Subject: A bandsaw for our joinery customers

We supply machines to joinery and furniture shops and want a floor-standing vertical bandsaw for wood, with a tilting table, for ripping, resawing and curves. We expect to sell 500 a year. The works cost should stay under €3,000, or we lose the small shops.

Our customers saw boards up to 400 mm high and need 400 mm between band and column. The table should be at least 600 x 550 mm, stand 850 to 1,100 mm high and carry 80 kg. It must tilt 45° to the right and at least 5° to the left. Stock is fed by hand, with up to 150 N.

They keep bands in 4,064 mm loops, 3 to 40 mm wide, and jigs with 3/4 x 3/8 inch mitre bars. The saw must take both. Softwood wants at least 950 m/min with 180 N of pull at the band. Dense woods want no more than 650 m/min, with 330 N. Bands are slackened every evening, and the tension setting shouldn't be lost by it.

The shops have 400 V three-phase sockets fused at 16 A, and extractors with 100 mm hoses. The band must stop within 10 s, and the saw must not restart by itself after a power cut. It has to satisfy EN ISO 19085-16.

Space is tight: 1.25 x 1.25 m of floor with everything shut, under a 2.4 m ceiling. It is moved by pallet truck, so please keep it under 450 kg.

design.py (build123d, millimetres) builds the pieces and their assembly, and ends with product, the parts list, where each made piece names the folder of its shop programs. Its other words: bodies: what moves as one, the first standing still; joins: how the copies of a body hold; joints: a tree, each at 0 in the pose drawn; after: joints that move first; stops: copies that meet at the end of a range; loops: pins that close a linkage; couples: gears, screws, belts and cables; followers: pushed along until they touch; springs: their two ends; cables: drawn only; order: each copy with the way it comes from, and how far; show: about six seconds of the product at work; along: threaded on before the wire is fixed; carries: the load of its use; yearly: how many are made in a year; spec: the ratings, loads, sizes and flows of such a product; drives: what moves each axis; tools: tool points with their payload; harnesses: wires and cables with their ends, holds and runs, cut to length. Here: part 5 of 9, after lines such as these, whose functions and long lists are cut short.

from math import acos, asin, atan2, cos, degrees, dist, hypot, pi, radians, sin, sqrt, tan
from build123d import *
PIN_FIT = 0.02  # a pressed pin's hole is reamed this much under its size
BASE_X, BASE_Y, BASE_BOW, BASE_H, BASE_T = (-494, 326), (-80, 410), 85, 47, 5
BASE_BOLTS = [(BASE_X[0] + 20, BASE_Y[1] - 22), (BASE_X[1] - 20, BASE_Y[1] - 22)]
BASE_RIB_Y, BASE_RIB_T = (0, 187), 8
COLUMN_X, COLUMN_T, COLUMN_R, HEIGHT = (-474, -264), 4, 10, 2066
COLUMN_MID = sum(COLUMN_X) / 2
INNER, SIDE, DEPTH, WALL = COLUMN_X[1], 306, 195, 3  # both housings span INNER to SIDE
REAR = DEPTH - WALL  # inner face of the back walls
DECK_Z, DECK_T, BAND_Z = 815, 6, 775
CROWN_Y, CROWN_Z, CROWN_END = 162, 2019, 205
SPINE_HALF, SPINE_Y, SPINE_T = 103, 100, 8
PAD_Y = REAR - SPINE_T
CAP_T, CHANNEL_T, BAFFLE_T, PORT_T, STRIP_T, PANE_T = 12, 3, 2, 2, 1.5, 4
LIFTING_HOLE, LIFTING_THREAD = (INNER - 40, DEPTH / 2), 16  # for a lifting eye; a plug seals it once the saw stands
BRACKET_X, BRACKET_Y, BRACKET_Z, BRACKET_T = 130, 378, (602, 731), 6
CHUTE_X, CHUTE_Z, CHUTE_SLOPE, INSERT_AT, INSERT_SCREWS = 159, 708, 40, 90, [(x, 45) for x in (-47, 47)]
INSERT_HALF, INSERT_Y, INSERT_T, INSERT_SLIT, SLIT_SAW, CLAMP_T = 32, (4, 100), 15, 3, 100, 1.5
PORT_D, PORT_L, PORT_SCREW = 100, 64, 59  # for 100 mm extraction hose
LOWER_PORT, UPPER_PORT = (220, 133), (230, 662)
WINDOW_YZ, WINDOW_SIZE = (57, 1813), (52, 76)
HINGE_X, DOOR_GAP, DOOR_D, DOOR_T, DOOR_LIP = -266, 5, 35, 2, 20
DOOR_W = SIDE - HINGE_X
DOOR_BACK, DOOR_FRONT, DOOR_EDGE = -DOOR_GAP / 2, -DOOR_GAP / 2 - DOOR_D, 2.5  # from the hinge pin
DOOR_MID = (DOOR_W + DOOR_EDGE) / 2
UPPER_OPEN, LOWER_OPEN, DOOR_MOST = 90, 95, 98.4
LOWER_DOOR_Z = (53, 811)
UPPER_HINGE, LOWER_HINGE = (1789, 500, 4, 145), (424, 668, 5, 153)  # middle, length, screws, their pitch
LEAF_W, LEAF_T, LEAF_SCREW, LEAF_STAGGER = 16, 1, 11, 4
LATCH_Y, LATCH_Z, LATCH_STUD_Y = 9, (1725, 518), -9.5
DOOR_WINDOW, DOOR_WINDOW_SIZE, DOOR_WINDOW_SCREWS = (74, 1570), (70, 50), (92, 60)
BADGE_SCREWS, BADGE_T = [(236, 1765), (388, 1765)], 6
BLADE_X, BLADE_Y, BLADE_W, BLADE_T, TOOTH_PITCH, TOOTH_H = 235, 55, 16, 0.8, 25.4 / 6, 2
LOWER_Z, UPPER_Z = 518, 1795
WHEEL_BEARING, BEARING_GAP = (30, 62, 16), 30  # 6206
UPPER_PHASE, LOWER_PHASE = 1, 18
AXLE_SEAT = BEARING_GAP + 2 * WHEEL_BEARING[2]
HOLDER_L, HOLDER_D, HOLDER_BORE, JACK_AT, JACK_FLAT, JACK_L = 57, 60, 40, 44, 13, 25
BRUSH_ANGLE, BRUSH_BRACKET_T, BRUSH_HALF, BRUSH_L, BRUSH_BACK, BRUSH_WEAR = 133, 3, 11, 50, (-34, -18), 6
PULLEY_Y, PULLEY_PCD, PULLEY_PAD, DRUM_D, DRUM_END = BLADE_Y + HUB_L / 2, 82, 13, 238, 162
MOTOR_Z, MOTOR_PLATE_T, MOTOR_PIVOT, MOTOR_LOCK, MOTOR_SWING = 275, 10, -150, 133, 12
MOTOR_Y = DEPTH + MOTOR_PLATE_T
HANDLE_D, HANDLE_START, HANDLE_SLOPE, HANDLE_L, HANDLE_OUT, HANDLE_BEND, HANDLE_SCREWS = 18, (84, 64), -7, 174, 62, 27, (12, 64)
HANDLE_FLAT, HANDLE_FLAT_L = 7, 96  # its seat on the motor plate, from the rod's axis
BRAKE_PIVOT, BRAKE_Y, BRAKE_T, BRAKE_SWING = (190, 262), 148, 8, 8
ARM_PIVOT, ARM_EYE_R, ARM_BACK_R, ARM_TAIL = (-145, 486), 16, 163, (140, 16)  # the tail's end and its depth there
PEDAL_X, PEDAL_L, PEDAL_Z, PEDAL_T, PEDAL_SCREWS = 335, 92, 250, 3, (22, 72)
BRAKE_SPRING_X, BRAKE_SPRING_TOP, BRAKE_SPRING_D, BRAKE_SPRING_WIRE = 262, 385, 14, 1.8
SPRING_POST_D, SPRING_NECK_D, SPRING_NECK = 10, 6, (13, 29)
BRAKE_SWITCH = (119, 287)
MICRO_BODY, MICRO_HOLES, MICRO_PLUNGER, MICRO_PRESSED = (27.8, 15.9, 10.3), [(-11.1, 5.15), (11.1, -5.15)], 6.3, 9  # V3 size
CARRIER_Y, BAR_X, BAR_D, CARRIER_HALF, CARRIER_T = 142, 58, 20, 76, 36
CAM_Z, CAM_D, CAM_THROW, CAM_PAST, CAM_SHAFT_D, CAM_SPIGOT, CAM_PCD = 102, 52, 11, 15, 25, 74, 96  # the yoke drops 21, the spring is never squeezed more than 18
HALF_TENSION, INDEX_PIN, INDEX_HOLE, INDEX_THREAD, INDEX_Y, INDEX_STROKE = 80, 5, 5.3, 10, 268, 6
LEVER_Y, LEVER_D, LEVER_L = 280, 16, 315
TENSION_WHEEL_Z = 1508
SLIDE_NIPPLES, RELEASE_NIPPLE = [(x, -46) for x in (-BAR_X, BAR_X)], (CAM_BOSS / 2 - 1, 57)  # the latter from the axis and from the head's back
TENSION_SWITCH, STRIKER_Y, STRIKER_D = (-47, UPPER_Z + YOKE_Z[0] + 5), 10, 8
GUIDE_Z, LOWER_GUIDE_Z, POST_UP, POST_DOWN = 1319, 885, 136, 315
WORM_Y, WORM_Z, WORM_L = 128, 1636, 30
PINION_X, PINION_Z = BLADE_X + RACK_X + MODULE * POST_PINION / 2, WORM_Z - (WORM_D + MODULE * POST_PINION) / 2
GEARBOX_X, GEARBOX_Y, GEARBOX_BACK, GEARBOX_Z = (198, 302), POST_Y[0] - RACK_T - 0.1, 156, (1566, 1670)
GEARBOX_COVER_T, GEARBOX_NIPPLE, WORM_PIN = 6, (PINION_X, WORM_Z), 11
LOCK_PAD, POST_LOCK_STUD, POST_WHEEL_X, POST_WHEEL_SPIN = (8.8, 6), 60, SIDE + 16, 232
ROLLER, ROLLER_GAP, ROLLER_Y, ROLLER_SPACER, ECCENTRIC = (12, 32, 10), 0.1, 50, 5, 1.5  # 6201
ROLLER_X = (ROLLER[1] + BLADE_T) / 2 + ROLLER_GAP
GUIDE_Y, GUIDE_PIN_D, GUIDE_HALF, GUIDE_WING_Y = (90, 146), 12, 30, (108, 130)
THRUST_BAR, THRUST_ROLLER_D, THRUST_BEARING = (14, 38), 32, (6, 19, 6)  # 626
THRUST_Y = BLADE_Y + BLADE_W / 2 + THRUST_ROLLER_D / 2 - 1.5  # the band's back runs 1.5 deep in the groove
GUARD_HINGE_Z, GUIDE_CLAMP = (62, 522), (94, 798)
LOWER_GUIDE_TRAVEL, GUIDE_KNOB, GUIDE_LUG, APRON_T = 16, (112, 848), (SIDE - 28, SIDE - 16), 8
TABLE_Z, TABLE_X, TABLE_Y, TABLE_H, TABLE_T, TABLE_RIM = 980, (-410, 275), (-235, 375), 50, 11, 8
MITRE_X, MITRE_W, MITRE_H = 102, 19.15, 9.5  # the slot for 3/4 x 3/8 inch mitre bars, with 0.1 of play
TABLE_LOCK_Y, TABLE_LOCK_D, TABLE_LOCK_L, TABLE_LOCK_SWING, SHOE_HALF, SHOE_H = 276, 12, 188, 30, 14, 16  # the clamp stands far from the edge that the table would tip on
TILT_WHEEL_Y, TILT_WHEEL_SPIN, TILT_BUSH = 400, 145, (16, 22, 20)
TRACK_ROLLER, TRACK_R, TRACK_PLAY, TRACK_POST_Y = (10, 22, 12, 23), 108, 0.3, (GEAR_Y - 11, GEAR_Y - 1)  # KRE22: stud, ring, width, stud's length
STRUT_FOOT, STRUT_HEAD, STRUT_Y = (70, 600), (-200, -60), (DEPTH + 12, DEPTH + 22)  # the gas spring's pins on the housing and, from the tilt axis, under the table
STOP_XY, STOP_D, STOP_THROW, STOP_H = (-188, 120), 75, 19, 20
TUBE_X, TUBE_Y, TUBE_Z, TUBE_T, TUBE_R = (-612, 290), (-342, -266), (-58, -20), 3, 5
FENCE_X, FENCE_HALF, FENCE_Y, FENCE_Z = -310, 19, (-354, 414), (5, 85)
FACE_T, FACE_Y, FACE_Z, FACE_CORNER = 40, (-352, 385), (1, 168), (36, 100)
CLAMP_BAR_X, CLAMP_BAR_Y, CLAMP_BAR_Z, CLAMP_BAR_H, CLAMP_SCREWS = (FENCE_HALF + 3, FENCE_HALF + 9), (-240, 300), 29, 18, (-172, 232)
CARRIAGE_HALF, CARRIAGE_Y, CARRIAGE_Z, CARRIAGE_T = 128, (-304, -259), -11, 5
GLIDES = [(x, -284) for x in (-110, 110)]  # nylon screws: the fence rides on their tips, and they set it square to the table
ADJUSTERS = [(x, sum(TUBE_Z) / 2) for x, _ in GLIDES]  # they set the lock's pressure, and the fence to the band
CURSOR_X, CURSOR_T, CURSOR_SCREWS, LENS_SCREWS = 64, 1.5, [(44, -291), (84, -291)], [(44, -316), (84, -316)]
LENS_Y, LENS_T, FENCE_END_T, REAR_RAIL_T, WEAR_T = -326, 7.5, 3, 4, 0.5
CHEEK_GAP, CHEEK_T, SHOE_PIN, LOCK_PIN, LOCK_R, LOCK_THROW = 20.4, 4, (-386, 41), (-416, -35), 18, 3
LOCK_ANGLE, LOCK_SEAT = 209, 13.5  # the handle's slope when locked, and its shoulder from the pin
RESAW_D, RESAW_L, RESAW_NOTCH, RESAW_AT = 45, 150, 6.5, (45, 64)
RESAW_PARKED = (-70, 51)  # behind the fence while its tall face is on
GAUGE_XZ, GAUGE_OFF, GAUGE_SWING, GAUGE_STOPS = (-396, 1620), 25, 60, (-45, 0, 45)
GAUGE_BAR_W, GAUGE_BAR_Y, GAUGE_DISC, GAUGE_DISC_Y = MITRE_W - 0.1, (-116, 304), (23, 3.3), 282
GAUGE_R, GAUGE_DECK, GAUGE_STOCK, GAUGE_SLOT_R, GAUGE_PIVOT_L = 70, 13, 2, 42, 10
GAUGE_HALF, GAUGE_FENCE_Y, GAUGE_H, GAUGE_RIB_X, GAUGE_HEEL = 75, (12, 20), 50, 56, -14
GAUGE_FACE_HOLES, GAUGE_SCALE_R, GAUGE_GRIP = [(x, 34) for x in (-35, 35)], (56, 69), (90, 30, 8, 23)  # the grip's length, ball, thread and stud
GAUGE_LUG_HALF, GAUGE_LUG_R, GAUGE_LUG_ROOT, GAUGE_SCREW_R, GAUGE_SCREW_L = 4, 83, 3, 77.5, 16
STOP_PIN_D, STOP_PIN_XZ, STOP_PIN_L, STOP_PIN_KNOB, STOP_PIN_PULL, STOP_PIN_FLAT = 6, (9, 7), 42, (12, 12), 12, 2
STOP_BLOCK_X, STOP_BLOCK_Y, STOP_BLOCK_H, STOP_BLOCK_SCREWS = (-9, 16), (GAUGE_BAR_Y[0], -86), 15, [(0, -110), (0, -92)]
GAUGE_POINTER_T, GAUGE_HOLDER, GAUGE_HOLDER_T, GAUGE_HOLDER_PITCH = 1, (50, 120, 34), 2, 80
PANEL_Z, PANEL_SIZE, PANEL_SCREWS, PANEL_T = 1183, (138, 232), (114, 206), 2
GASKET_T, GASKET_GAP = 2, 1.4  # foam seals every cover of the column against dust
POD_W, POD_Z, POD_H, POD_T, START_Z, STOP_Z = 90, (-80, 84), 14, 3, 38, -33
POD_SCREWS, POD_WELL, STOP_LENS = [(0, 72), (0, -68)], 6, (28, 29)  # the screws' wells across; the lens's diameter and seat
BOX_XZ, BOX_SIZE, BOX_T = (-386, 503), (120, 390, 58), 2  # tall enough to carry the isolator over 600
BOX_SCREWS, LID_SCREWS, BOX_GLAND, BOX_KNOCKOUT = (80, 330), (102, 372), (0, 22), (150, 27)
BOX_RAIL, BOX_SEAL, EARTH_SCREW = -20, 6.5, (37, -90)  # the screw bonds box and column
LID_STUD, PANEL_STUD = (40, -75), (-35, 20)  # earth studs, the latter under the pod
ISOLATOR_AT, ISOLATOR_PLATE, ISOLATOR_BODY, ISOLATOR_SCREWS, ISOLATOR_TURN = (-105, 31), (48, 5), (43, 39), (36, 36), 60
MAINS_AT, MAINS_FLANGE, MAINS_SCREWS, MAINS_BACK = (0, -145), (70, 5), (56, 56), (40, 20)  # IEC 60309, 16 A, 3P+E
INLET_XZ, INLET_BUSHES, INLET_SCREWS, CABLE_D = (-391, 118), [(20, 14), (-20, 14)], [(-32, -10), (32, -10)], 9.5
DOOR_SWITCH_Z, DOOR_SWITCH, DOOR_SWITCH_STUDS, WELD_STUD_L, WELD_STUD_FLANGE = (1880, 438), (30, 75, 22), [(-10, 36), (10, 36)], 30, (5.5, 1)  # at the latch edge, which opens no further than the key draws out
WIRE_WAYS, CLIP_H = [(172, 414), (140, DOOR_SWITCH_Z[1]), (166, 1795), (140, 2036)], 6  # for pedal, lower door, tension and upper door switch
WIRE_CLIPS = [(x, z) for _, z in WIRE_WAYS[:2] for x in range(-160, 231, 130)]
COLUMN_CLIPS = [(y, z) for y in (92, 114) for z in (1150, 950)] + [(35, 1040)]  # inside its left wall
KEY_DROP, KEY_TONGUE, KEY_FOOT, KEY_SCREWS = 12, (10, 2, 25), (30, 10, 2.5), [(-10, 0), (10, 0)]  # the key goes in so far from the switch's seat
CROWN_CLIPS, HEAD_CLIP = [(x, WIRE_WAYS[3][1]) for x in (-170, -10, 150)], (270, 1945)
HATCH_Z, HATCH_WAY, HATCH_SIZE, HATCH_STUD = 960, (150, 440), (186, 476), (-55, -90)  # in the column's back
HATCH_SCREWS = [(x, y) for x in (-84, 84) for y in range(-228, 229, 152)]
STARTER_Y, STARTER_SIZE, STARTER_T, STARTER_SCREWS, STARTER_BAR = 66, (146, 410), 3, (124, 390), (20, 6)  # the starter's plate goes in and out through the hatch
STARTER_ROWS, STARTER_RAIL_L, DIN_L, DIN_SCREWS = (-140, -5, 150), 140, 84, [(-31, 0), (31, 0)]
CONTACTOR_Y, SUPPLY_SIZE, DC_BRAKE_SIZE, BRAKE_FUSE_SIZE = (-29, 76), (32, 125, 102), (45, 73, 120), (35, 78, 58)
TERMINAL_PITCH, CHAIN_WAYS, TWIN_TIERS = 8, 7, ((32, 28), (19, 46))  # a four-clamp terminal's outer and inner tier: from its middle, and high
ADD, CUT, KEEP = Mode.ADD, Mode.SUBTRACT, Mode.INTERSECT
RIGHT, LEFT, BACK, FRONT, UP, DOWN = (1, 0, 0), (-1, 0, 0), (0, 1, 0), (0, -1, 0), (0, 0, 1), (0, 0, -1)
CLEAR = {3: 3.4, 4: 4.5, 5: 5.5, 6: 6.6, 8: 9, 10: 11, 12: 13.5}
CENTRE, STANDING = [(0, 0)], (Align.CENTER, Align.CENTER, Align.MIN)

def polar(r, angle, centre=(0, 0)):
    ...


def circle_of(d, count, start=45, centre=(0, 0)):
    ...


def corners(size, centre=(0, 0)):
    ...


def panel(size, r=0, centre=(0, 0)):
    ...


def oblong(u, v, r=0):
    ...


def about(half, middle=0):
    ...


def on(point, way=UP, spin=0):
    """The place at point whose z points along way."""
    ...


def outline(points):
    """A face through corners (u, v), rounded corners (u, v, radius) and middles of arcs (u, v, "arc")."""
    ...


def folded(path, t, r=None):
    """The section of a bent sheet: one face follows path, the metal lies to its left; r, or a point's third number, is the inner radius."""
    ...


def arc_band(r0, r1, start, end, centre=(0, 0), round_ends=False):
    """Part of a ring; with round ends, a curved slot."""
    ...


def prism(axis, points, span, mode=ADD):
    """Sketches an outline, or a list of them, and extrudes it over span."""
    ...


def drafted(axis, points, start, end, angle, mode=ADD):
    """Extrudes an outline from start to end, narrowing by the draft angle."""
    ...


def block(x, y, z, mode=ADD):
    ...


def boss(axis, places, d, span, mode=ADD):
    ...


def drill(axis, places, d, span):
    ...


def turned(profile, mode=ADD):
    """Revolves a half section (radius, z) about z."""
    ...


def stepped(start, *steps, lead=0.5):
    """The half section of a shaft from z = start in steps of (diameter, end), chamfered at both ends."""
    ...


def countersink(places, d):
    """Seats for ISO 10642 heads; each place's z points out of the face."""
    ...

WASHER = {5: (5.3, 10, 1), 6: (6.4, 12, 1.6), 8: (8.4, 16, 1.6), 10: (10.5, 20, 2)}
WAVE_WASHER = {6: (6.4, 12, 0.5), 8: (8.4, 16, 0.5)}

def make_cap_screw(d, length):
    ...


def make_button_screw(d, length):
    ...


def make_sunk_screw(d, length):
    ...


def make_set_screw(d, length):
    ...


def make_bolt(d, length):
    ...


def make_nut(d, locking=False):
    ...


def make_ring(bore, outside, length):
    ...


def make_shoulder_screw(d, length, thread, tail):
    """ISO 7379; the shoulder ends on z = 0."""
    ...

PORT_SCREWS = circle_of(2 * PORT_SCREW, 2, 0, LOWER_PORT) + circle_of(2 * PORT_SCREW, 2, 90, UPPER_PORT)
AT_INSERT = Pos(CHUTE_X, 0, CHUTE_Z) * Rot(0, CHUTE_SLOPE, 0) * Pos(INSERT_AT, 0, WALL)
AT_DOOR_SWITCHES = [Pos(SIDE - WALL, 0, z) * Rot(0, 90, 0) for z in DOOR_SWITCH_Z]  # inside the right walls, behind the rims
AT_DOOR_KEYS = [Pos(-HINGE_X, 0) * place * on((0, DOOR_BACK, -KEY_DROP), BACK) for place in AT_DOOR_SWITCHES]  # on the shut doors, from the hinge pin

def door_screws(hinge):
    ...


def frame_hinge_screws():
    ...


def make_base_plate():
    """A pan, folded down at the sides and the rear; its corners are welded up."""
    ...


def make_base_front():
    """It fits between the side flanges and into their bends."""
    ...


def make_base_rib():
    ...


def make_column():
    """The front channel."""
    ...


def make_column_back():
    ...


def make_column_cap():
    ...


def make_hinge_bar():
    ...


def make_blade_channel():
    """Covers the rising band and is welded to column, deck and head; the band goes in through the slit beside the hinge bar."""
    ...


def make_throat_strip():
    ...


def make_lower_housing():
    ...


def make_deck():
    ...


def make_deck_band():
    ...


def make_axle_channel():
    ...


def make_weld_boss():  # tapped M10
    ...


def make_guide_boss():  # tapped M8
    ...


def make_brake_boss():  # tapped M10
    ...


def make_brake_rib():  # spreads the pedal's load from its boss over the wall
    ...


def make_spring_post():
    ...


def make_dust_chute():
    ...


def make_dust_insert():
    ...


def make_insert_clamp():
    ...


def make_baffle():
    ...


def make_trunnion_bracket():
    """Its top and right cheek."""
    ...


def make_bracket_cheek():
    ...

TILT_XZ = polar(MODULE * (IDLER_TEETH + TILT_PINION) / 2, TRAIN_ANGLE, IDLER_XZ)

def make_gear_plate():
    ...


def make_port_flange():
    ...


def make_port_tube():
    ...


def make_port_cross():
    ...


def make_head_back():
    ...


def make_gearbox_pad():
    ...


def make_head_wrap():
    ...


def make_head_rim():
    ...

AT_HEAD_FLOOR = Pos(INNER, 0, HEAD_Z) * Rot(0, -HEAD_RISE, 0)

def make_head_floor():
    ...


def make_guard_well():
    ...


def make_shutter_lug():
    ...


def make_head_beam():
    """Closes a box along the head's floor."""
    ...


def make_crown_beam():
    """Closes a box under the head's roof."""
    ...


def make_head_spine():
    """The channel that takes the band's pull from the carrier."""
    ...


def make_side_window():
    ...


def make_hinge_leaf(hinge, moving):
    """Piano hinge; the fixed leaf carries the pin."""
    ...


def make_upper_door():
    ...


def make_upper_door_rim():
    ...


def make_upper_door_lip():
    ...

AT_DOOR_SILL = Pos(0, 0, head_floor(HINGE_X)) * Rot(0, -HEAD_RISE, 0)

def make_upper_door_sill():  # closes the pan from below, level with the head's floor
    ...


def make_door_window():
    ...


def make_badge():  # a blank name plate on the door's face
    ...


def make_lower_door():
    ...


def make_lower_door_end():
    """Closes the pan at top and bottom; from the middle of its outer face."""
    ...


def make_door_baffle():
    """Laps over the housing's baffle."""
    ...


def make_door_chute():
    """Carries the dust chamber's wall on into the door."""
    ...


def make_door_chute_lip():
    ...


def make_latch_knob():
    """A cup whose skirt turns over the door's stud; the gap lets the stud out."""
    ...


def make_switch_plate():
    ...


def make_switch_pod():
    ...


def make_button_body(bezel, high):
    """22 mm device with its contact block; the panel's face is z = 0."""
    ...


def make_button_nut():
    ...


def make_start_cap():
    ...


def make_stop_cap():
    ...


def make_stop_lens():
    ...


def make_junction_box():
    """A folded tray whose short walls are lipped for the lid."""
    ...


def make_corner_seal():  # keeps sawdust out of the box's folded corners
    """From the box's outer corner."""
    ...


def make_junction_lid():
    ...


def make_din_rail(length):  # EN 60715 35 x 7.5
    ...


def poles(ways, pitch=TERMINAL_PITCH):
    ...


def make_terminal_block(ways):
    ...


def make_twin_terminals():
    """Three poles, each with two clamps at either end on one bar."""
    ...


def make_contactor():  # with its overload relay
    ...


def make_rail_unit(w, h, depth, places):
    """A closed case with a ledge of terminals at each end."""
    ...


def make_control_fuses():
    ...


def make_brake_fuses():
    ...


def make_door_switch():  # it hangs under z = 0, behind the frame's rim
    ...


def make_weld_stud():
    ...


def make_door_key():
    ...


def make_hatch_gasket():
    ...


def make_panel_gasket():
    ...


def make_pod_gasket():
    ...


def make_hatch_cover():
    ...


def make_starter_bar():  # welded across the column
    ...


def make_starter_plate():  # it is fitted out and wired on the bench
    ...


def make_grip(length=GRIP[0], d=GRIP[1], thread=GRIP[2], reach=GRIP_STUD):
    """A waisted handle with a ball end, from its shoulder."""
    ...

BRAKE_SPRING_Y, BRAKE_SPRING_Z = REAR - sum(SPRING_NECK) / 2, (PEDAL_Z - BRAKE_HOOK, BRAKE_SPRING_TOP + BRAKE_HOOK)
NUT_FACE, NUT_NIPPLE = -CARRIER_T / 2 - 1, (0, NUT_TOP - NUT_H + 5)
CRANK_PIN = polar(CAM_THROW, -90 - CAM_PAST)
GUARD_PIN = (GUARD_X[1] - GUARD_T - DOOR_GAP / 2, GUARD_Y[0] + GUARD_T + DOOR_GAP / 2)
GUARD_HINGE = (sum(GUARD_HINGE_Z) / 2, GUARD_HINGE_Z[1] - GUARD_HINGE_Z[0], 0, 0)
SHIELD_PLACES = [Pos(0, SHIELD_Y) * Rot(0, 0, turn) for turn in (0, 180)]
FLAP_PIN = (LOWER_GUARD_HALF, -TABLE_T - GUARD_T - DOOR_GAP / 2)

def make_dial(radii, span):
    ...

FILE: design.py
def make_fence_carriage():
    z = (CARRIAGE_Z - CARRIAGE_T, CARRIAGE_Z)
    with BuildPart() as carriage:
        prism("x", folded([(CARRIAGE_Y[1], -50), (CARRIAGE_Y[1], CARRIAGE_Z), (CARRIAGE_Y[0], CARRIAGE_Z)], CARRIAGE_T), about(CARRIAGE_HALF))
        fillet(carriage.edges().filter_by(Axis.Z).group_by(Axis.Y)[0], 5)
        drill("z", GLIDES, 12, z)
        drill("y", ADJUSTERS, 12, (CARRIAGE_Y[1] - CARRIAGE_T, CARRIAGE_Y[1]))
        drill("z", CURSOR_SCREWS, 6, z)
    return carriage.part


LOCK_STOP = polar(10, LOCK_ANGLE + 90, polar(24, LOCK_ANGLE, LOCK_PIN))
LOCK_CAM = polar(LOCK_THROW, 5, LOCK_PIN)  # 5 degrees past centre


def make_fence_cheek():
    y = FENCE_Y[0] - FENCE_END_T
    with BuildPart() as cheek:
        prism("x", [(y, 64), (y - 27, 64, 4), (y - 85, -6, 4), (y - 85, -62, 4), (y - 32, -62, 4), (y - 32, -11, 4), (y, 22)], (0, CHEEK_T))
        drill("x", [SHOE_PIN], 6.1, (0, CHEEK_T))
        drill("x", [LOCK_PIN], 8.1, (0, CHEEK_T))
        drill("x", [LOCK_STOP], 6 - PIN_FIT, (0, CHEEK_T))
    return cheek.part


def make_lock_shoe():
    back, nose, x = LOCK_CAM[0] + LOCK_R, TUBE_Y[0] - WEAR_T, about(CHEEK_GAP / 2 - 0.2)
    with BuildPart() as shoe:
        prism("x", [(-361, 62, 2), (-383, 62, 3), (-403, 38, 4), (back, 10, 10), (back, -56, 4), (-366, -56, 30), (nose, -46, 2), (nose, -32, 2), (-361, -14, 12)], x)
        drill("x", [SHOE_PIN], 6.1, x)
    return shoe.part


def make_lock_cam():
    x = (-CHEEK_GAP / 2, CHEEK_GAP / 2 - 0.7)  # a wave washer holds the handle where it is left
    with BuildPart() as cam:
        boss("x", [LOCK_CAM], 2 * LOCK_R, x)
        drill("x", [LOCK_PIN], 8.1, x)
        with Locations(AT_LOCK_HANDLE):
            Cylinder(4, 2 * LOCK_SEAT, mode=CUT)
            Box(40, 40, 10, align=(Align.CENTER, Align.CENTER, Align.MIN), mode=CUT)
    return cam.part


AT_LOCK_HANDLE = Pos(0, *polar(LOCK_SEAT, LOCK_ANGLE, LOCK_PIN)) * Rot(LOCK_ANGLE - 90, 0, 0)


def make_lock_handle():
    ball = (0, 121)
    with BuildPart() as handle:
        turned([(0, -9), (3.2, -9), (4, -8.2), (4, -2.5), (3.06, -2.5), (3.06, 0), (7, 0), (7, 77), (9.5, 81), polar(17, -14, ball), (*polar(17, 40, ball), "arc"), polar(17, 90, ball)])
    return handle.part


def make_fence_foot():
    with BuildPart() as foot:
        turned(stepped(0, (16, 6), (6, 28)))
    return foot.part


def make_cursor_plate():
    z = (CARRIAGE_Z, CARRIAGE_Z + CURSOR_T)
    with BuildPart() as plate:
        prism("z", oblong(about(30, CURSOR_X), (-324, -280), 5), z)
        drill("z", [(CURSOR_X, LENS_Y)], 28, z)
        drill("z", CURSOR_SCREWS, CLEAR[6], z)
        drill("z", LENS_SCREWS, CLEAR[5], z)
    return plate.part


def make_cursor_lens():
    """From the magnifier's middle, under the plate."""
    with BuildPart() as lens:
        prism("z", oblong(about(28), (-15, 17), 3), (-LENS_T, 0))
        turned([(0, -0.1), polar(30, 64, (0, -27)), (*polar(30, 77, (0, -27)), "arc"), (0, 3)])
        prism("y", [(-0.3, -LENS_T), (0.3, -LENS_T), (0, 0.3 - LENS_T)], about(12), CUT)  # the hairline
        drill("z", [(x - CURSOR_X, y - LENS_Y) for x, y in LENS_SCREWS], 5, (-LENS_T, 0))
    return lens.part


def make_fence_face():
    """Slid on by the slot in its foot it lies flat, and its top edge is a fence 10 high that passes under the guides."""
    back, face, (low, top) = FENCE_HALF, FENCE_HALF + FACE_T, FACE_Z
    slot = face - (CLAMP_BAR_Z - low)
    rooms = [oblong((back + 3, face - 3), z, 1) for z in ((46, 70), (73, 95))]
    rooms += [oblong((slot - CLAMP_BAR_H / 2 - 0.6, face - 14), (low + 3, 16), 0.5), oblong((back + 3, face - 14), about(CLAMP_BAR_H / 2 + 1, CLAMP_BAR_Z), 1)]
    rooms += [oblong((face - 11, face - 3), (low + 3, 43), 1), [(face - 19, 99, 1), (face - 3, 99, 1), (face - 3, top - 4, 1), (face - 6.5, top - 4, 1)]]
    with BuildPart() as plate:
        prism("y", [(back, low, 1), (face, low, 1), (face, top, 1), (face - 9, top, 1), (face - 22, 101, 2), (back - 11, 96, 1), (back - 11, 90, 1), (back, 90, 1)], FACE_Y)
        prism("y", rooms, FACE_Y, CUT)
        block((back, back + 4), FACE_Y, about(4, CLAMP_BAR_Z), CUT)
        block(about(4, slot), FACE_Y, (low, low + 4), CUT)
        prism("y", [[(face + 0.1, z - 0.7), (face - 0.5, z), (face + 0.1, z + 0.7)] for z in range(22, top - 10, 21)], FACE_Y, CUT)
        prism("x", [[(y, FACE_CORNER[1]), (y, top + 1), (y + way * FACE_CORNER[0], top + 1)] for y, way in zip(FACE_Y, (1, -1))], (0, face), CUT)
    return plate.part


def make_clamp_bar():
    (y0, y1), x = CLAMP_BAR_Y, CLAMP_BAR_X
    edge = [(y0, 5), (y0 + 18, CLAMP_BAR_H / 2), (y1 - 18, CLAMP_BAR_H / 2), (y1, 5)]
    with BuildPart() as bar:
        prism("x", [(y, CLAMP_BAR_Z + z) for y, z in edge] + [(y, CLAMP_BAR_Z - z) for y, z in edge[::-1]], x)
        drill("x", [(y, CLAMP_BAR_Z) for y in CLAMP_SCREWS], 6, x)
    return bar.part


def make_resaw_post():
    with BuildPart() as post:
        turned(stepped(2, (RESAW_D, RESAW_L), lead=1))
        block((RESAW_D / 2 - RESAW_NOTCH, RESAW_D), about(RESAW_D), about(CLAMP_BAR_H / 2 + 1, CLAMP_BAR_Z), CUT)  # passes over the clamp bar
        drill("x", [(0, RESAW_AT[1])], 6, (-6, RESAW_D))
        drill("x", [(0, RESAW_PARKED[1])], CLEAR[6], about(RESAW_D))
    return post.part


# ---------------------------------------------------------------- mitre gauge

GAUGE_LOCK, GAUGE_DRAG = (0, -GAUGE_SLOT_R), (STOP_PIN_XZ[0], sum(STOP_BLOCK_Y) / 2)
GAUGE_FOOT = GAUGE_DISC_Y + GAUGE_DISC[0] / 2 + GAUGE_HOLDER_T  # the holder's underside
GAUGE_HOLDER_SCREWS = [(GAUGE_XZ[0], z) for z in about(GAUGE_HOLDER_PITCH / 2, GAUGE_XZ[1] - GAUGE_FOOT + GAUGE_HOLDER[1] / 2)]
AT_GAUGE_LUGS = [Rot(0, 0, angle) * on((-GAUGE_LUG_HALF, -GAUGE_SCREW_R, STOP_PIN_XZ[1]), LEFT) for angle in GAUGE_STOPS]  # the nuts' seats


def make_mitre_bar():  # runs in the 3/4 x 3/8 inch slot
    z = (-MITRE_H, 0)
    with BuildPart() as bar:
        block(about(GAUGE_BAR_W / 2), GAUGE_BAR_Y, z)
        drill("z", CENTRE + [(0, GAUGE_DISC_Y)], 5, z)
        drill("z", [GAUGE_LOCK], GAUGE_GRIP[2], z)
        drill("z", STOP_BLOCK_SCREWS, 4, z)
    return bar.part


def make_mitre_disc():
    """Runs under the lips of the table's slot; +z down, from the bar's underside."""
    d, t = GAUGE_DISC
    with BuildPart() as disc:
        turned([(0, 0), (8, 0), (8, 0.3), (d / 2, 0.3), (d / 2, t - 0.5), (d / 2 - 0.5, t), (0, t)])
        drill("z", CENTRE, CLEAR[5], (0, t))
        countersink([Pos(0, 0, t)], 5)
    return disc.part


def mitre_head_casting():
    """A protractor with three lugs and a ribbed fence; it parts under its stock, on the underside."""
    under, deck, (back, face) = -GAUGE_STOCK, GAUGE_DECK + GAUGE_STOCK, (GAUGE_FENCE_Y[0], GAUGE_FENCE_Y[1] + GAUGE_STOCK + 1)
    with BuildPart() as casting:
        with BuildSketch(Plane.XY.offset(under)) as plan:
            add(outline([(-GAUGE_R, 0), (0, -GAUGE_R, "arc"), (GAUGE_R, 0)]))
            add(outline(oblong(about(GAUGE_HALF), (GAUGE_HEEL, face))))
            add([Rot(0, 0, angle) * outline(oblong((-GAUGE_LUG_HALF - GAUGE_STOCK, GAUGE_LUG_HALF), (-GAUGE_LUG_R, 0))) for angle in GAUGE_STOPS])
            fillet(plan.vertices(), GAUGE_LUG_ROOT)
        extrude(amount=GAUGE_H - under, taper=1)
        behind = -GAUGE_LUG_R - 10
        with BuildPart(mode=CUT) as air:
            edges = [-GAUGE_HALF - 10, *about(3, -GAUGE_RIB_X), *about(3, GAUGE_RIB_X), GAUGE_HALF + 10]
            drafted("z", [oblong(x, (behind, back)) for x in zip(edges[::2], edges[1::2])], deck, GAUGE_H, -1.5)
            fillet([edge for edge in air.edges() if edge.center().Z < GAUGE_H - 1], 3)
        prism("x", [(behind, deck), (GAUGE_HEEL + 4, deck, 6), (back - 3, GAUGE_H), (behind, GAUGE_H)], about(GAUGE_HALF), CUT)  # the ribs' slope
    return casting.part


def make_mitre_head():
    z, top = (0, GAUGE_DECK), GAUGE_DECK + GAUGE_STOCK
    with BuildPart() as head:
        add(mitre_head_casting())
        block(about(GAUGE_HALF + 1), (-GAUGE_LUG_R - 1, GAUGE_FENCE_Y[1]), (0, GAUGE_H), KEEP)
        block(about(GAUGE_HALF + 1), (-GAUGE_LUG_R - 1, GAUGE_HEEL + 1), (GAUGE_DECK, GAUGE_H), CUT)  # for the washer and the scale
        with BuildSketch() as seats:
            with Locations(*[Rot(0, 0, angle) * Pos(-GAUGE_LUG_HALF - GAUGE_LUG_ROOT, -GAUGE_LUG_R) for angle in GAUGE_STOPS]):
                SlotOverall(2 * (GAUGE_LUG_R - GAUGE_R), 2 * GAUGE_LUG_ROOT, rotation=90)
        extrude(seats.sketch, amount=GAUGE_DECK, mode=CUT)
        with Locations(*AT_GAUGE_LUGS):
            Cylinder(2, 4 * GAUGE_LUG_HALF + 1, mode=CUT)
        prism("z", arc_band(*about(GAUGE_GRIP[2] / 2 + 0.2, GAUGE_SLOT_R), *about(GAUGE_SWING, -90), round_ends=True), z, CUT)
        drill("z", CENTRE, 6, z)
        drill("z", CENTRE, 11, (GAUGE_PIVOT_L - 0.1, top))
        drill("y", GAUGE_FACE_HOLES, CLEAR[6], GAUGE_FENCE_Y)  # for a wooden face
    return head.part


MITRE_DIAL = GAUGE_SCALE_R, about(GAUGE_SWING, -90)


def make_mitre_scale():
    return make_dial(*MITRE_DIAL)


def make_mitre_handle():
    return make_grip(*GAUGE_GRIP)


def make_mitre_block():
    with BuildPart() as guide:
        block(STOP_BLOCK_X, STOP_BLOCK_Y, (0, STOP_BLOCK_H))
        drill("y", [STOP_PIN_XZ], STOP_PIN_D, STOP_BLOCK_Y)
        drill("z", STOP_BLOCK_SCREWS, CLEAR[4], (0, STOP_BLOCK_H))
        drill("z", [GAUGE_DRAG], 4, (STOP_PIN_XZ[1], STOP_BLOCK_H))
    return guide.part


STOP_PIN_RUN = (GAUGE_DRAG[1] - STOP_BLOCK_Y[0] - 2, GAUGE_DRAG[1] - STOP_BLOCK_Y[0] + 2 + STOP_PIN_PULL)


def make_mitre_pin():
    """From its knob's shoulder; a nylon screw drags on the flat and stops it at both ends."""
    d, length = STOP_PIN_KNOB
    with BuildPart() as pin:
        turned(stepped(-length, (d, 0), (STOP_PIN_D - 0.04, STOP_PIN_L)))
        block((STOP_PIN_FLAT, d), about(d), STOP_PIN_RUN, CUT)
    return pin.part


def make_mitre_pointer():
    (rear, front), tip = STOP_BLOCK_Y, 3 - GAUGE_SCALE_R[1]
    with BuildPart() as pointer:
        prism("z", [(side * x, y, r) for side in (1, -1) for x, y, r in ((6, rear, 2), (6, front, 5), (0.5, tip, 0))[::side]], (0, GAUGE_POINTER_T))
        drill("z", STOP_BLOCK_SCREWS, CLEAR[4], (0, GAUGE_POINTER_T))
    return pointer.part


def make_mitre_holder():
    """A channel on the column: bar and disc pass its upper flange, and the disc stands on the lower one."""
    (w, high, deep), (d, t), sheet = GAUGE_HOLDER, GAUGE_DISC, GAUGE_HOLDER_T
    top, web, lip = GAUGE_FOOT - high, -GAUGE_OFF, deep - GAUGE_OFF
    with BuildPart() as holder:
        prism("x", folded([(top, lip), (top, web), (GAUGE_FOOT, web), (GAUGE_FOOT, lip)], sheet), about(w / 2))
        prism("y", panel((GAUGE_BAR_W + 0.5, MITRE_H + 0.5), 0.5, (0, -MITRE_H / 2)), (top, GAUGE_FOOT), CUT)
        prism("y", panel((d + 1, t + 1), 0.5, (0, -MITRE_H - t / 2)), (top, top + sheet), CUT)
        drill("z", [(0, y) for y in about(GAUGE_HOLDER_PITCH / 2, top + high / 2)], CLEAR[5], (web, web + sheet))
    return holder.part


# ---------------------------------------------------------------- places

def facing(way, at, places):
    """Places on the plane at, with z along way."""
    return [on((at, u, v) if way[0] else (u, at, v) if way[1] else (u, v, at), way) for u, v in places]


def copies(piece, places, datums=(Pos(),)):
    return [datum * place * piece for datum in (datums if isinstance(datums, (list, tuple)) else [datums]) for place in places]


def stacked(*heights):
    return [Pos(0, 0, z) for z in heights]


HINGE_PIN = (HINGE_X, -DOOR_GAP / 2)
AT_UPPER_DOOR, AT_LOWER_DOOR = [Pos(*HINGE_PIN) * Rot(0, 0, -angle) for angle in (UPPER_OPEN, LOWER_OPEN)]
AT_LATCHES = facing(RIGHT, SIDE, [(LATCH_Y, z) for z in LATCH_Z])
AT_PORTS = [on((x, DEPTH, z), BACK, spin) for (x, z), spin in ((LOWER_PORT, 0), (UPPER_PORT, 90))]
AT_PANEL, AT_BOX = on((COLUMN_MID, -GASKET_GAP, PANEL_Z), FRONT), on((BOX_XZ[0], DEPTH, BOX_XZ[1]), BACK)
AT_INLET, AT_HATCH = facing(BACK, DEPTH + GASKET_GAP, [INLET_XZ, (COLUMN_MID, HATCH_Z)])
AT_POD, UNDER_COVER = AT_PANEL * Pos(0, 0, PANEL_T + GASKET_GAP), Pos(0, 0, -GASKET_GAP)
AT_BUTTONS = [AT_POD * Pos(0, z, POD_H) for z in (START_Z, STOP_Z)]
AT_GLAND, AT_ISOLATOR = AT_BOX * on((BOX_GLAND[0], BOX_SIZE[1] / 2, BOX_GLAND[1]), BACK), AT_BOX * on((-BOX_SIZE[0] / 2, *ISOLATOR_AT), LEFT)
AT_MAINS = AT_BOX * Pos(*MAINS_AT, BOX_SIZE[2] + BOX_T)
AT_TERMINALS, AT_STARTER = AT_BOX * Pos(0, BOX_RAIL, BOX_T), on((COLUMN_MID, STARTER_Y, HATCH_Z), BACK)
AT_STARTER_RAILS = [AT_STARTER * Pos(0, y) for y in STARTER_ROWS]
AT_CLIPS = facing(FRONT, REAR, WIRE_CLIPS) + [place * Rot(0, 0, 90) for place in facing(RIGHT, COLUMN_X[0] + COLUMN_T, COLUMN_CLIPS)]
AT_CLIPS += [*facing(FRONT, CROWN_Y, CROWN_CLIPS), on((HEAD_CLIP[0], REAR, HEAD_CLIP[1]), FRONT, 120)]
AT_SMALL_GLANDS = facing(RIGHT, INNER, WIRE_WAYS) + facing(LEFT, -SPINE_HALF, WIRE_WAYS[2:3])
AT_BOX_SCREWS = [place * Pos(*p, t) for place, t, points in ((AT_BOX, BOX_T, corners(BOX_SCREWS)), (AT_STARTER, 0, corners(STARTER_SCREWS)), (AT_HATCH, PANEL_T, HATCH_SCREWS)) for p in points]
AT_COVER_EARTH, AT_FUSES, AT_LINE, AT_EARTH, AT_BRAKE_FUSES = [AT_STARTER_RAILS[0] * Pos(x, 0) for x in (-63, -33, 8, 25, 49)]
AT_SUPPLY_EARTH, AT_SUPPLY, AT_CONTACTOR, AT_DC_BRAKE = [AT_STARTER_RAILS[1] * Pos(x, 0) for x in (-65, -41, 0, 46)]
AT_CHAIN, AT_LOAD, AT_MOTOR_EARTH = [AT_STARTER_RAILS[2] * Pos(x, 0) for x in (-38, 8, 34)]
AT_KEYS = [door * place for door, place in zip((AT_UPPER_DOOR, AT_LOWER_DOOR), AT_DOOR_KEYS)]
AT_SWITCH_NUTS = [switch * place for switch in AT_DOOR_SWITCHES for place in facing(DOWN, -DOOR_SWITCH[2], DOOR_SWITCH_STUDS)]
AT_BOX_EARTH, AT_EARTH_STUDS = AT_TERMINALS * Pos(20.5, 0), [AT_BOX * Pos(*LID_STUD, BOX_SIZE[2]), AT_PANEL * Pos(*PANEL_STUD), AT_HATCH * Pos(*HATCH_STUD)]
AT_WHEELS = [on((0, BLADE_Y, z), FRONT, phase) for z, phase in ((LOWER_Z, LOWER_PHASE), (UPPER_Z, UPPER_PHASE))]
WHEEL_BEARINGS = stacked(BEARING_GAP / 2, -AXLE_SEAT / 2)

AT_HOLDER, AT_PULLEY = on((0, DEPTH, LOWER_Z), BACK), on((0, PULLEY_Y, LOWER_Z), BACK, -LOWER_PHASE)
AT_JACKS = [on((0, DEPTH + JACK_AT, LOWER_Z), way) for way in (UP, DOWN, RIGHT, LEFT)]
AT_BRUSH = on((0, BLADE_Y, LOWER_Z), BACK, 180 - BRUSH_ANGLE) * Pos(-BLADE_X - BLADE_T / 2, 0)
AT_MOTOR = on((0, MOTOR_Y, MOTOR_Z), FRONT)
AT_HANDLE = Pos(HANDLE_START[0], MOTOR_Y + HANDLE_FLAT, MOTOR_Z + HANDLE_START[1]) * Rot(0, -HANDLE_SLOPE, 0)
AT_BRAKE, AT_PEDAL = Pos(BRAKE_PIVOT[0], BRAKE_Y, BRAKE_PIVOT[1]), Pos(PEDAL_X, BRAKE_Y + BRAKE_T, PEDAL_Z)
AT_BRAKE_ARM = Pos(ARM_PIVOT[0], BRAKE_Y, ARM_PIVOT[1])
AT_PEDAL_SWITCH, AT_TENSION_SWITCH = on((SIDE - WALL, *BRAKE_SWITCH), LEFT), on((TENSION_SWITCH[0], PAD_Y - MICRO_BODY[2], TENSION_SWITCH[1]), BACK, 90)
AT_CARRIER = Pos(0, CARRIER_Y, UPPER_Z)
AT_RELEASE, AT_LEVER = on((0, DEPTH, UPPER_Z + CAM_Z), BACK, 180), on((0, LEVER_Y, UPPER_Z + CAM_Z), RIGHT)
AT_CRANK_PIN, AT_INDEX = AT_CARRIER * on((0, 0, CAM_Z), BACK) * Pos(*CRANK_PIN), Pos(0, INDEX_Y, UPPER_Z + CAM_Z)
AT_NIPPLES = [AT_CARRIER * place for place in facing(FRONT, -CARRIER_T / 2, SLIDE_NIPPLES) + facing(FRONT, NUT_FACE, [NUT_NIPPLE])]
AT_NIPPLES += [AT_RELEASE * on((0, -RELEASE_NIPPLE[0], RELEASE_NIPPLE[1]), FRONT), *facing(FRONT, GEARBOX_Y - GEARBOX_COVER_T, [GEARBOX_NIPPLE])]
AT_TENSION_WHEEL, AT_POST_WHEEL = on((0, CARRIER_Y, TENSION_WHEEL_Z), DOWN), on((POST_WHEEL_X, WORM_Y, WORM_Z), RIGHT, POST_WHEEL_SPIN)
AT_TILT_WHEEL = on((TILT_XZ[0], TILT_WHEEL_Y, TILT_XZ[1]), BACK, TILT_WHEEL_SPIN)
AT_POST = Pos(BLADE_X, 0, GUIDE_Z)
AT_GUIDES = AT_POST, Pos(BLADE_X, 0, LOWER_GUIDE_Z) * Rot(0, 180, 0)
AT_ROLLERS = [guide * on((x, ROLLER_Y, 0), BACK) for guide in AT_GUIDES for x in about(ROLLER_X)]
AT_THRUSTS = [guide * on((0, THRUST_Y, THRUST_BAR[1]), RIGHT) for guide in AT_GUIDES]
WING_SCREWS = [on((side * (ROLLER_X + GUIDE_PIN_D / 2 + 9.98), GUIDE_WING_Y[0], -ECCENTRIC), way) for side, way in ((-1, LEFT), (1, RIGHT))] + [on((THRUST_BAR[0] + 15, GUIDE_WING_Y[1], THRUST_BAR[1]), RIGHT)]
AT_PINION = on((PINION_X, WORM_Y, PINION_Z), FRONT, 90)
AT_GUARD_HINGE = AT_POST * on((*GUARD_PIN, GUARD_HINGE[0]), DOWN, -90)
AT_GUIDE_KNOB = on((GUIDE_LUG[1], *GUIDE_KNOB), RIGHT, 90)
AT_TABLE = Pos(BLADE_X, 0, TABLE_Z)
AT_FENCE = AT_TABLE * Pos(FENCE_X, 0, 0)
AT_SHIELDS = [AT_TABLE * place for place in SHIELD_PLACES]
AT_FLAPS = [place * Pos(FLAP_PIN[0], 0, FLAP_PIN[1]) for place in AT_SHIELDS]
AT_STOP, AT_TRACK = Pos(*STOP_XY, DECK_Z), AT_TABLE * on((0, TRACK_POST_Y[1], -TRACK_R), BACK)
AT_TABLE_LOCK = on((BLADE_X, TABLE_LOCK_Y, DECK_Z - BRACKET_T), DOWN, 180)
STRUT_PINS = [STRUT_FOOT, (BLADE_X + STRUT_HEAD[0], TABLE_Z + STRUT_HEAD[1])]
STRUT_SPAN = dist(*STRUT_PINS)
AT_STRUT = Pos(STRUT_FOOT[0], sum(STRUT_Y) / 2, STRUT_FOOT[1]) * Rot(0, degrees(asin((STRUT_PINS[1][0] - STRUT_FOOT[0]) / STRUT_SPAN)), 0)
AT_GAUGE = on((GAUGE_XZ[0], DEPTH + GAUGE_OFF, GAUGE_XZ[1]), BACK)
AT_GAUGE_STOPS = [AT_GAUGE * lug for lug in AT_GAUGE_LUGS]
CHEEK_OUT = CHEEK_GAP / 2 + CHEEK_T
WEAR_STRIPS = [Pos(), Pos(0, TUBE_Y[1] - TUBE_Y[0] + WEAR_T)]  # under the lock shoe, and behind the tube under the set screws that take its force

if __name__ == "__main__":
    assembly = Compound(children=[
        Pos() * make_base_plate(),  # Base plate
        Pos() * make_base_front(),  # Base front
        *copies(make_base_rib(), [Pos(0, y) for y in BASE_RIB_Y]),  # Base rib
        *copies(make_ring(*WASHER[10]), facing(UP, BASE_H, BASE_BOLTS)),  # Base washer
        *copies(make_bolt(10, 45), facing(UP, BASE_H + WASHER[10][2], BASE_BOLTS)),  # Base bolt
        Pos() * make_column(),  # Column
        Pos() * make_column_back(),  # Column back
        Pos() * make_column_cap(),  # Column cap
        Pos(*LIFTING_HOLE, HEIGHT + 4) * make_set_screw(LIFTING_THREAD, CAP_T),  # Lifting hole plug
        Pos() * make_hinge_bar(),  # Hinge bar
        Pos() * make_blade_channel(),  # Blade channel
        Pos() * make_throat_strip(),  # Throat strip
        Pos() * make_lower_housing(),  # Lower housing
        Pos() * make_deck(),  # Deck
        Pos() * make_deck_band(),  # Deck band
        Pos() * make_axle_channel(),  # Axle channel
        *copies(make_weld_boss(), facing(FRONT, REAR, [(MOTOR_PIVOT, MOTOR_Z), (MOTOR_LOCK, MOTOR_Z)])),  # Weld boss
        *copies(make_guide_boss(), facing(LEFT, SIDE - WALL, [GUIDE_CLAMP]) + facing(BACK, DEPTH, [STRUT_FOOT])),  # Guide boss
        *copies(make_brake_boss(), facing(FRONT, REAR, [BRAKE_PIVOT, ARM_PIVOT])),  # Brake boss
        Pos() * make_brake_rib(),  # Brake rib
        on((BRAKE_SPRING_X, REAR, BRAKE_SPRING_TOP), FRONT) * make_spring_post(),  # Spring post-1
        on((BRAKE_SPRING_X, BRAKE_SPRING_Y - sum(SPRING_NECK) / 2, PEDAL_Z), BACK) * make_spring_post(),  # Spring post-2
        Pos() * make_dust_chute(),  # Dust chute
        AT_INSERT * make_dust_insert(),  # Dust insert
        AT_INSERT * make_insert_clamp(),  # Insert clamp
        *copies(make_button_screw(5, 6), facing(UP, CLAMP_T, INSERT_SCREWS), AT_INSERT),  # Insert screw
        Pos() * make_baffle(),  # Baffle
        Pos() * make_trunnion_bracket(),  # Trunnion bracket
        Pos() * make_bracket_cheek(),  # Bracket cheek
        Pos() * make_gear_plate(),  # Gear plate
        *copies(make_port_flange(), AT_PORTS),  # Port flange
        *copies(make_port_tube(), stacked(PORT_T), AT_PORTS),  # Port tube
        *copies(make_port_cross(), stacked(PORT_L - 4), AT_PORTS),  # Port cross
        *copies(make_button_screw(6, 8), facing(BACK, DEPTH + PORT_T, PORT_SCREWS)),  # Port screw
        Pos() * make_head_back(),  # Head back
        Pos() * make_head_wrap(),  # Head wrap
        Pos() * make_head_rim(),  # Head rim
        AT_HEAD_FLOOR * make_head_floor(),  # Head floor
        Pos() * make_guard_well(),  # Guard well
        Pos() * make_head_beam(),  # Head beam
        Pos() * make_shutter_lug(),  # Shutter lug
        Pos() * make_gearbox_pad(),  # Gearbox pad
        Pos() * make_head_spine(),  # Head spine
        Pos() * make_crown_beam(),  # Crown beam
        on((SIDE - WALL, *WINDOW_YZ), LEFT) * make_side_window(),  # Side window

        AT_UPPER_DOOR * make_upper_door(),  # Upper door
        AT_UPPER_DOOR * make_upper_door_rim(),  # Upper door rim
        AT_UPPER_DOOR * make_upper_door_lip(),  # Upper door lip
        AT_UPPER_DOOR * AT_DOOR_SILL * make_upper_door_sill(),  # Upper door sill
        *copies(make_door_window(), facing(BACK, DOOR_FRONT + DOOR_T, [DOOR_WINDOW]), AT_UPPER_DOOR),  # Door window
        *copies(make_button_screw(4, 6), facing(BACK, DOOR_FRONT + DOOR_T + PANE_T, corners(DOOR_WINDOW_SCREWS, DOOR_WINDOW)), AT_UPPER_DOOR),  # Window screw
        AT_UPPER_DOOR * on(((BADGE_SCREWS[0][0] + BADGE_SCREWS[1][0]) / 2, DOOR_FRONT, BADGE_SCREWS[0][1]), FRONT) * make_badge(),  # Badge
        *copies(make_ring(*WASHER[6]), facing(BACK, DOOR_FRONT + DOOR_T, BADGE_SCREWS), AT_UPPER_DOOR),  # Badge washer
        *copies(make_button_screw(6, 8), facing(BACK, DOOR_FRONT + DOOR_T + WASHER[6][2], BADGE_SCREWS), AT_UPPER_DOOR),  # Badge screw
        AT_LOWER_DOOR * make_lower_door(),  # Lower door
        *copies(make_lower_door_end(), [Pos(DOOR_MID, 0, z) * Rot(0, turn, 0) for z, turn in zip(LOWER_DOOR_Z, (0, 180))], AT_LOWER_DOOR),  # Lower door end
        AT_LOWER_DOOR * make_door_baffle(),  # Door baffle
        AT_LOWER_DOOR * make_door_chute(),  # Door chute
        AT_LOWER_DOOR * make_door_chute_lip(),  # Door chute lip
        Pos(*HINGE_PIN, UPPER_HINGE[0]) * make_hinge_leaf(UPPER_HINGE, False),  # Upper hinge fixed leaf
        AT_UPPER_DOOR * Pos(0, 0, UPPER_HINGE[0]) * make_hinge_leaf(UPPER_HINGE, True),  # Upper hinge moving leaf
        Pos(*HINGE_PIN, LOWER_HINGE[0]) * make_hinge_leaf(LOWER_HINGE, False),  # Lower hinge fixed leaf
        AT_LOWER_DOOR * Pos(0, 0, LOWER_HINGE[0]) * make_hinge_leaf(LOWER_HINGE, True),  # Lower hinge moving leaf
        *copies(make_button_screw(4, 8), facing(FRONT, -LEAF_T, frame_hinge_screws())),  # Hinge screw
        *copies(make_button_screw(4, 8), facing(BACK, DOOR_BACK + LEAF_T, door_screws(UPPER_HINGE)), AT_UPPER_DOOR),  # Upper door screw
        *copies(make_nut(4), facing(FRONT, DOOR_BACK - DOOR_T, door_screws(UPPER_HINGE)), AT_UPPER_DOOR),  # Upper door nut
        *copies(make_button_screw(4, 8), facing(BACK, DOOR_BACK + LEAF_T, door_screws(LOWER_HINGE)), AT_LOWER_DOOR),  # Lower door screw
        *copies(make_nut(4), facing(FRONT, DOOR_BACK - DOOR_T, door_screws(LOWER_HINGE)), AT_LOWER_DOOR),  # Lower door nut
        *copies(make_cap_screw(4, 6), [door * on((DOOR_W, LATCH_STUD_Y, z), RIGHT) for door, z in zip((AT_UPPER_DOOR, AT_LOWER_DOOR), LATCH_Z)]),  # Latch stud
        *copies(make_nut(4), [door * on((DOOR_W - DOOR_T, LATCH_STUD_Y, z), LEFT) for door, z in zip((AT_UPPER_DOOR, AT_LOWER_DOOR), LATCH_Z)] + AT_SWITCH_NUTS),  # Stud nut
        *copies(make_ring(*WAVE_WASHER[6]), stacked(0.1), AT_LATCHES),  # Latch wave washer
        *copies(make_latch_knob(), stacked(0.7), AT_LATCHES),  # Latch knob
        *copies(make_shoulder_screw(6, 20, 5, 9.5), AT_LATCHES),  # Latch screw
        *copies(make_nut(5, True), [on((0, 0, -WALL), DOWN, 90)], AT_LATCHES),  # Latch nut

        AT_PANEL * UNDER_COVER * make_panel_gasket(),  # Panel gasket
        AT_PANEL * make_switch_plate(),  # Switch plate
        *copies(make_button_screw(5, 8), facing(UP, PANEL_T, corners(PANEL_SCREWS)), AT_PANEL),  # Switch plate screw
        AT_POD * UNDER_COVER * make_pod_gasket(),  # Pod gasket
        AT_POD * make_switch_pod(),  # Switch pod
        *copies(make_cap_screw(3, 8), facing(UP, POD_T, POD_SCREWS), AT_POD),  # Pod screw
        AT_BUTTONS[0] * make_button_body(38, 5),  # Start button body
        AT_BUTTONS[0] * make_start_cap(),  # Start button cap
        AT_BUTTONS[1] * make_button_body(52, 6),  # Stop button body
        AT_BUTTONS[1] * make_stop_cap(),  # Stop button cap
        AT_BUTTONS[1] * Pos(0, 0, STOP_LENS[1]) * make_stop_lens(),  # Stop button lens
        *copies(make_button_nut(), stacked(-9), AT_BUTTONS),  # Button nut
        AT_BOX * make_junction_box(),  # Junction box
        *copies(make_button_screw(5, 8), AT_BOX_SCREWS),  # Box screw
        AT_TERMINALS * make_din_rail(DIN_L),  # DIN rail
        AT_HATCH * UNDER_COVER * make_hatch_gasket(),  # Hatch gasket
        AT_HATCH * make_hatch_cover(),  # Hatch cover
        *copies(make_starter_bar(), facing(UP, -STARTER_T, circle_of(STARTER_SCREWS[1], 2, 90)), AT_STARTER),  # Starter bar
        AT_STARTER * make_starter_plate(),  # Starter plate
        *copies(make_din_rail(STARTER_RAIL_L), AT_STARTER_RAILS),  # Starter rail
        *copies(make_button_screw(4, 6), facing(UP, 1, DIN_SCREWS), [AT_TERMINALS, *AT_STARTER_RAILS]),  # DIN rail screw
        *copies(make_twin_terminals(), [AT_LINE, AT_LOAD]),  # Power terminals
        AT_CHAIN * make_terminal_block(CHAIN_WAYS),  # Control terminals
        AT_BRAKE_FUSES * make_brake_fuses(),  # Brake fuses
        AT_CONTACTOR * make_contactor(),  # Contactor
        AT_FUSES * make_control_fuses(),  # Control fuses
        AT_SUPPLY * make_rail_unit(*SUPPLY_SIZE, poles(4)),  # Control supply
        AT_DC_BRAKE * make_rail_unit(*DC_BRAKE_SIZE, poles(6, 7)),  # Injection brake
        *copies(make_terminal_block(1), [AT_EARTH, AT_BOX_EARTH, AT_COVER_EARTH, AT_SUPPLY_EARTH, AT_MOTOR_EARTH]),  # Earth terminal
        *copies(make_ring(*WASHER[5]), facing(UP, BOX_T, [EARTH_SCREW]), AT_BOX),  # Earth washer
        *copies(make_button_screw(5, 10), facing(UP, BOX_T + WASHER[5][2], [EARTH_SCREW]), AT_BOX),  # Earth screw
        *copies(make_button_screw(5, 10), stacked(BOX_T), AT_EARTH_STUDS),  # Earth stud
        *copies(make_ring(*WASHER[5]), stacked(-WASHER[5][2]), AT_EARTH_STUDS),  # Earth stud washer
        *copies(make_nut(5), [on((0, 0, -WASHER[5][2]), DOWN)], AT_EARTH_STUDS),  # Earth nut
        *copies(make_door_switch(), AT_DOOR_SWITCHES),  # Door switch body
        *copies(make_door_key(), AT_KEYS),  # Door key
        *copies(make_sunk_screw(3, 6), facing(UP, KEY_FOOT[2], KEY_SCREWS), AT_KEYS),  # Door key screw
        *copies(make_weld_stud(), facing(UP, 0, DOOR_SWITCH_STUDS), AT_DOOR_SWITCHES),  # Door switch stud
        AT_TERMINALS * make_terminal_block(4),  # Supply terminals
        *copies(make_corner_seal(), [Pos(x, y) * Rot(0, 0, 90 * k) for k, (x, y, _) in enumerate(panel(BOX_SIZE))], AT_BOX),  # Corner seal
        AT_BOX * Pos(0, 0, BOX_SIZE[2]) * make_junction_lid(),  # Junction lid
        *copies(make_button_screw(4, 8), facing(UP, BOX_SIZE[2] + BOX_T, corners(LID_SCREWS)), AT_BOX),  # Lid screw
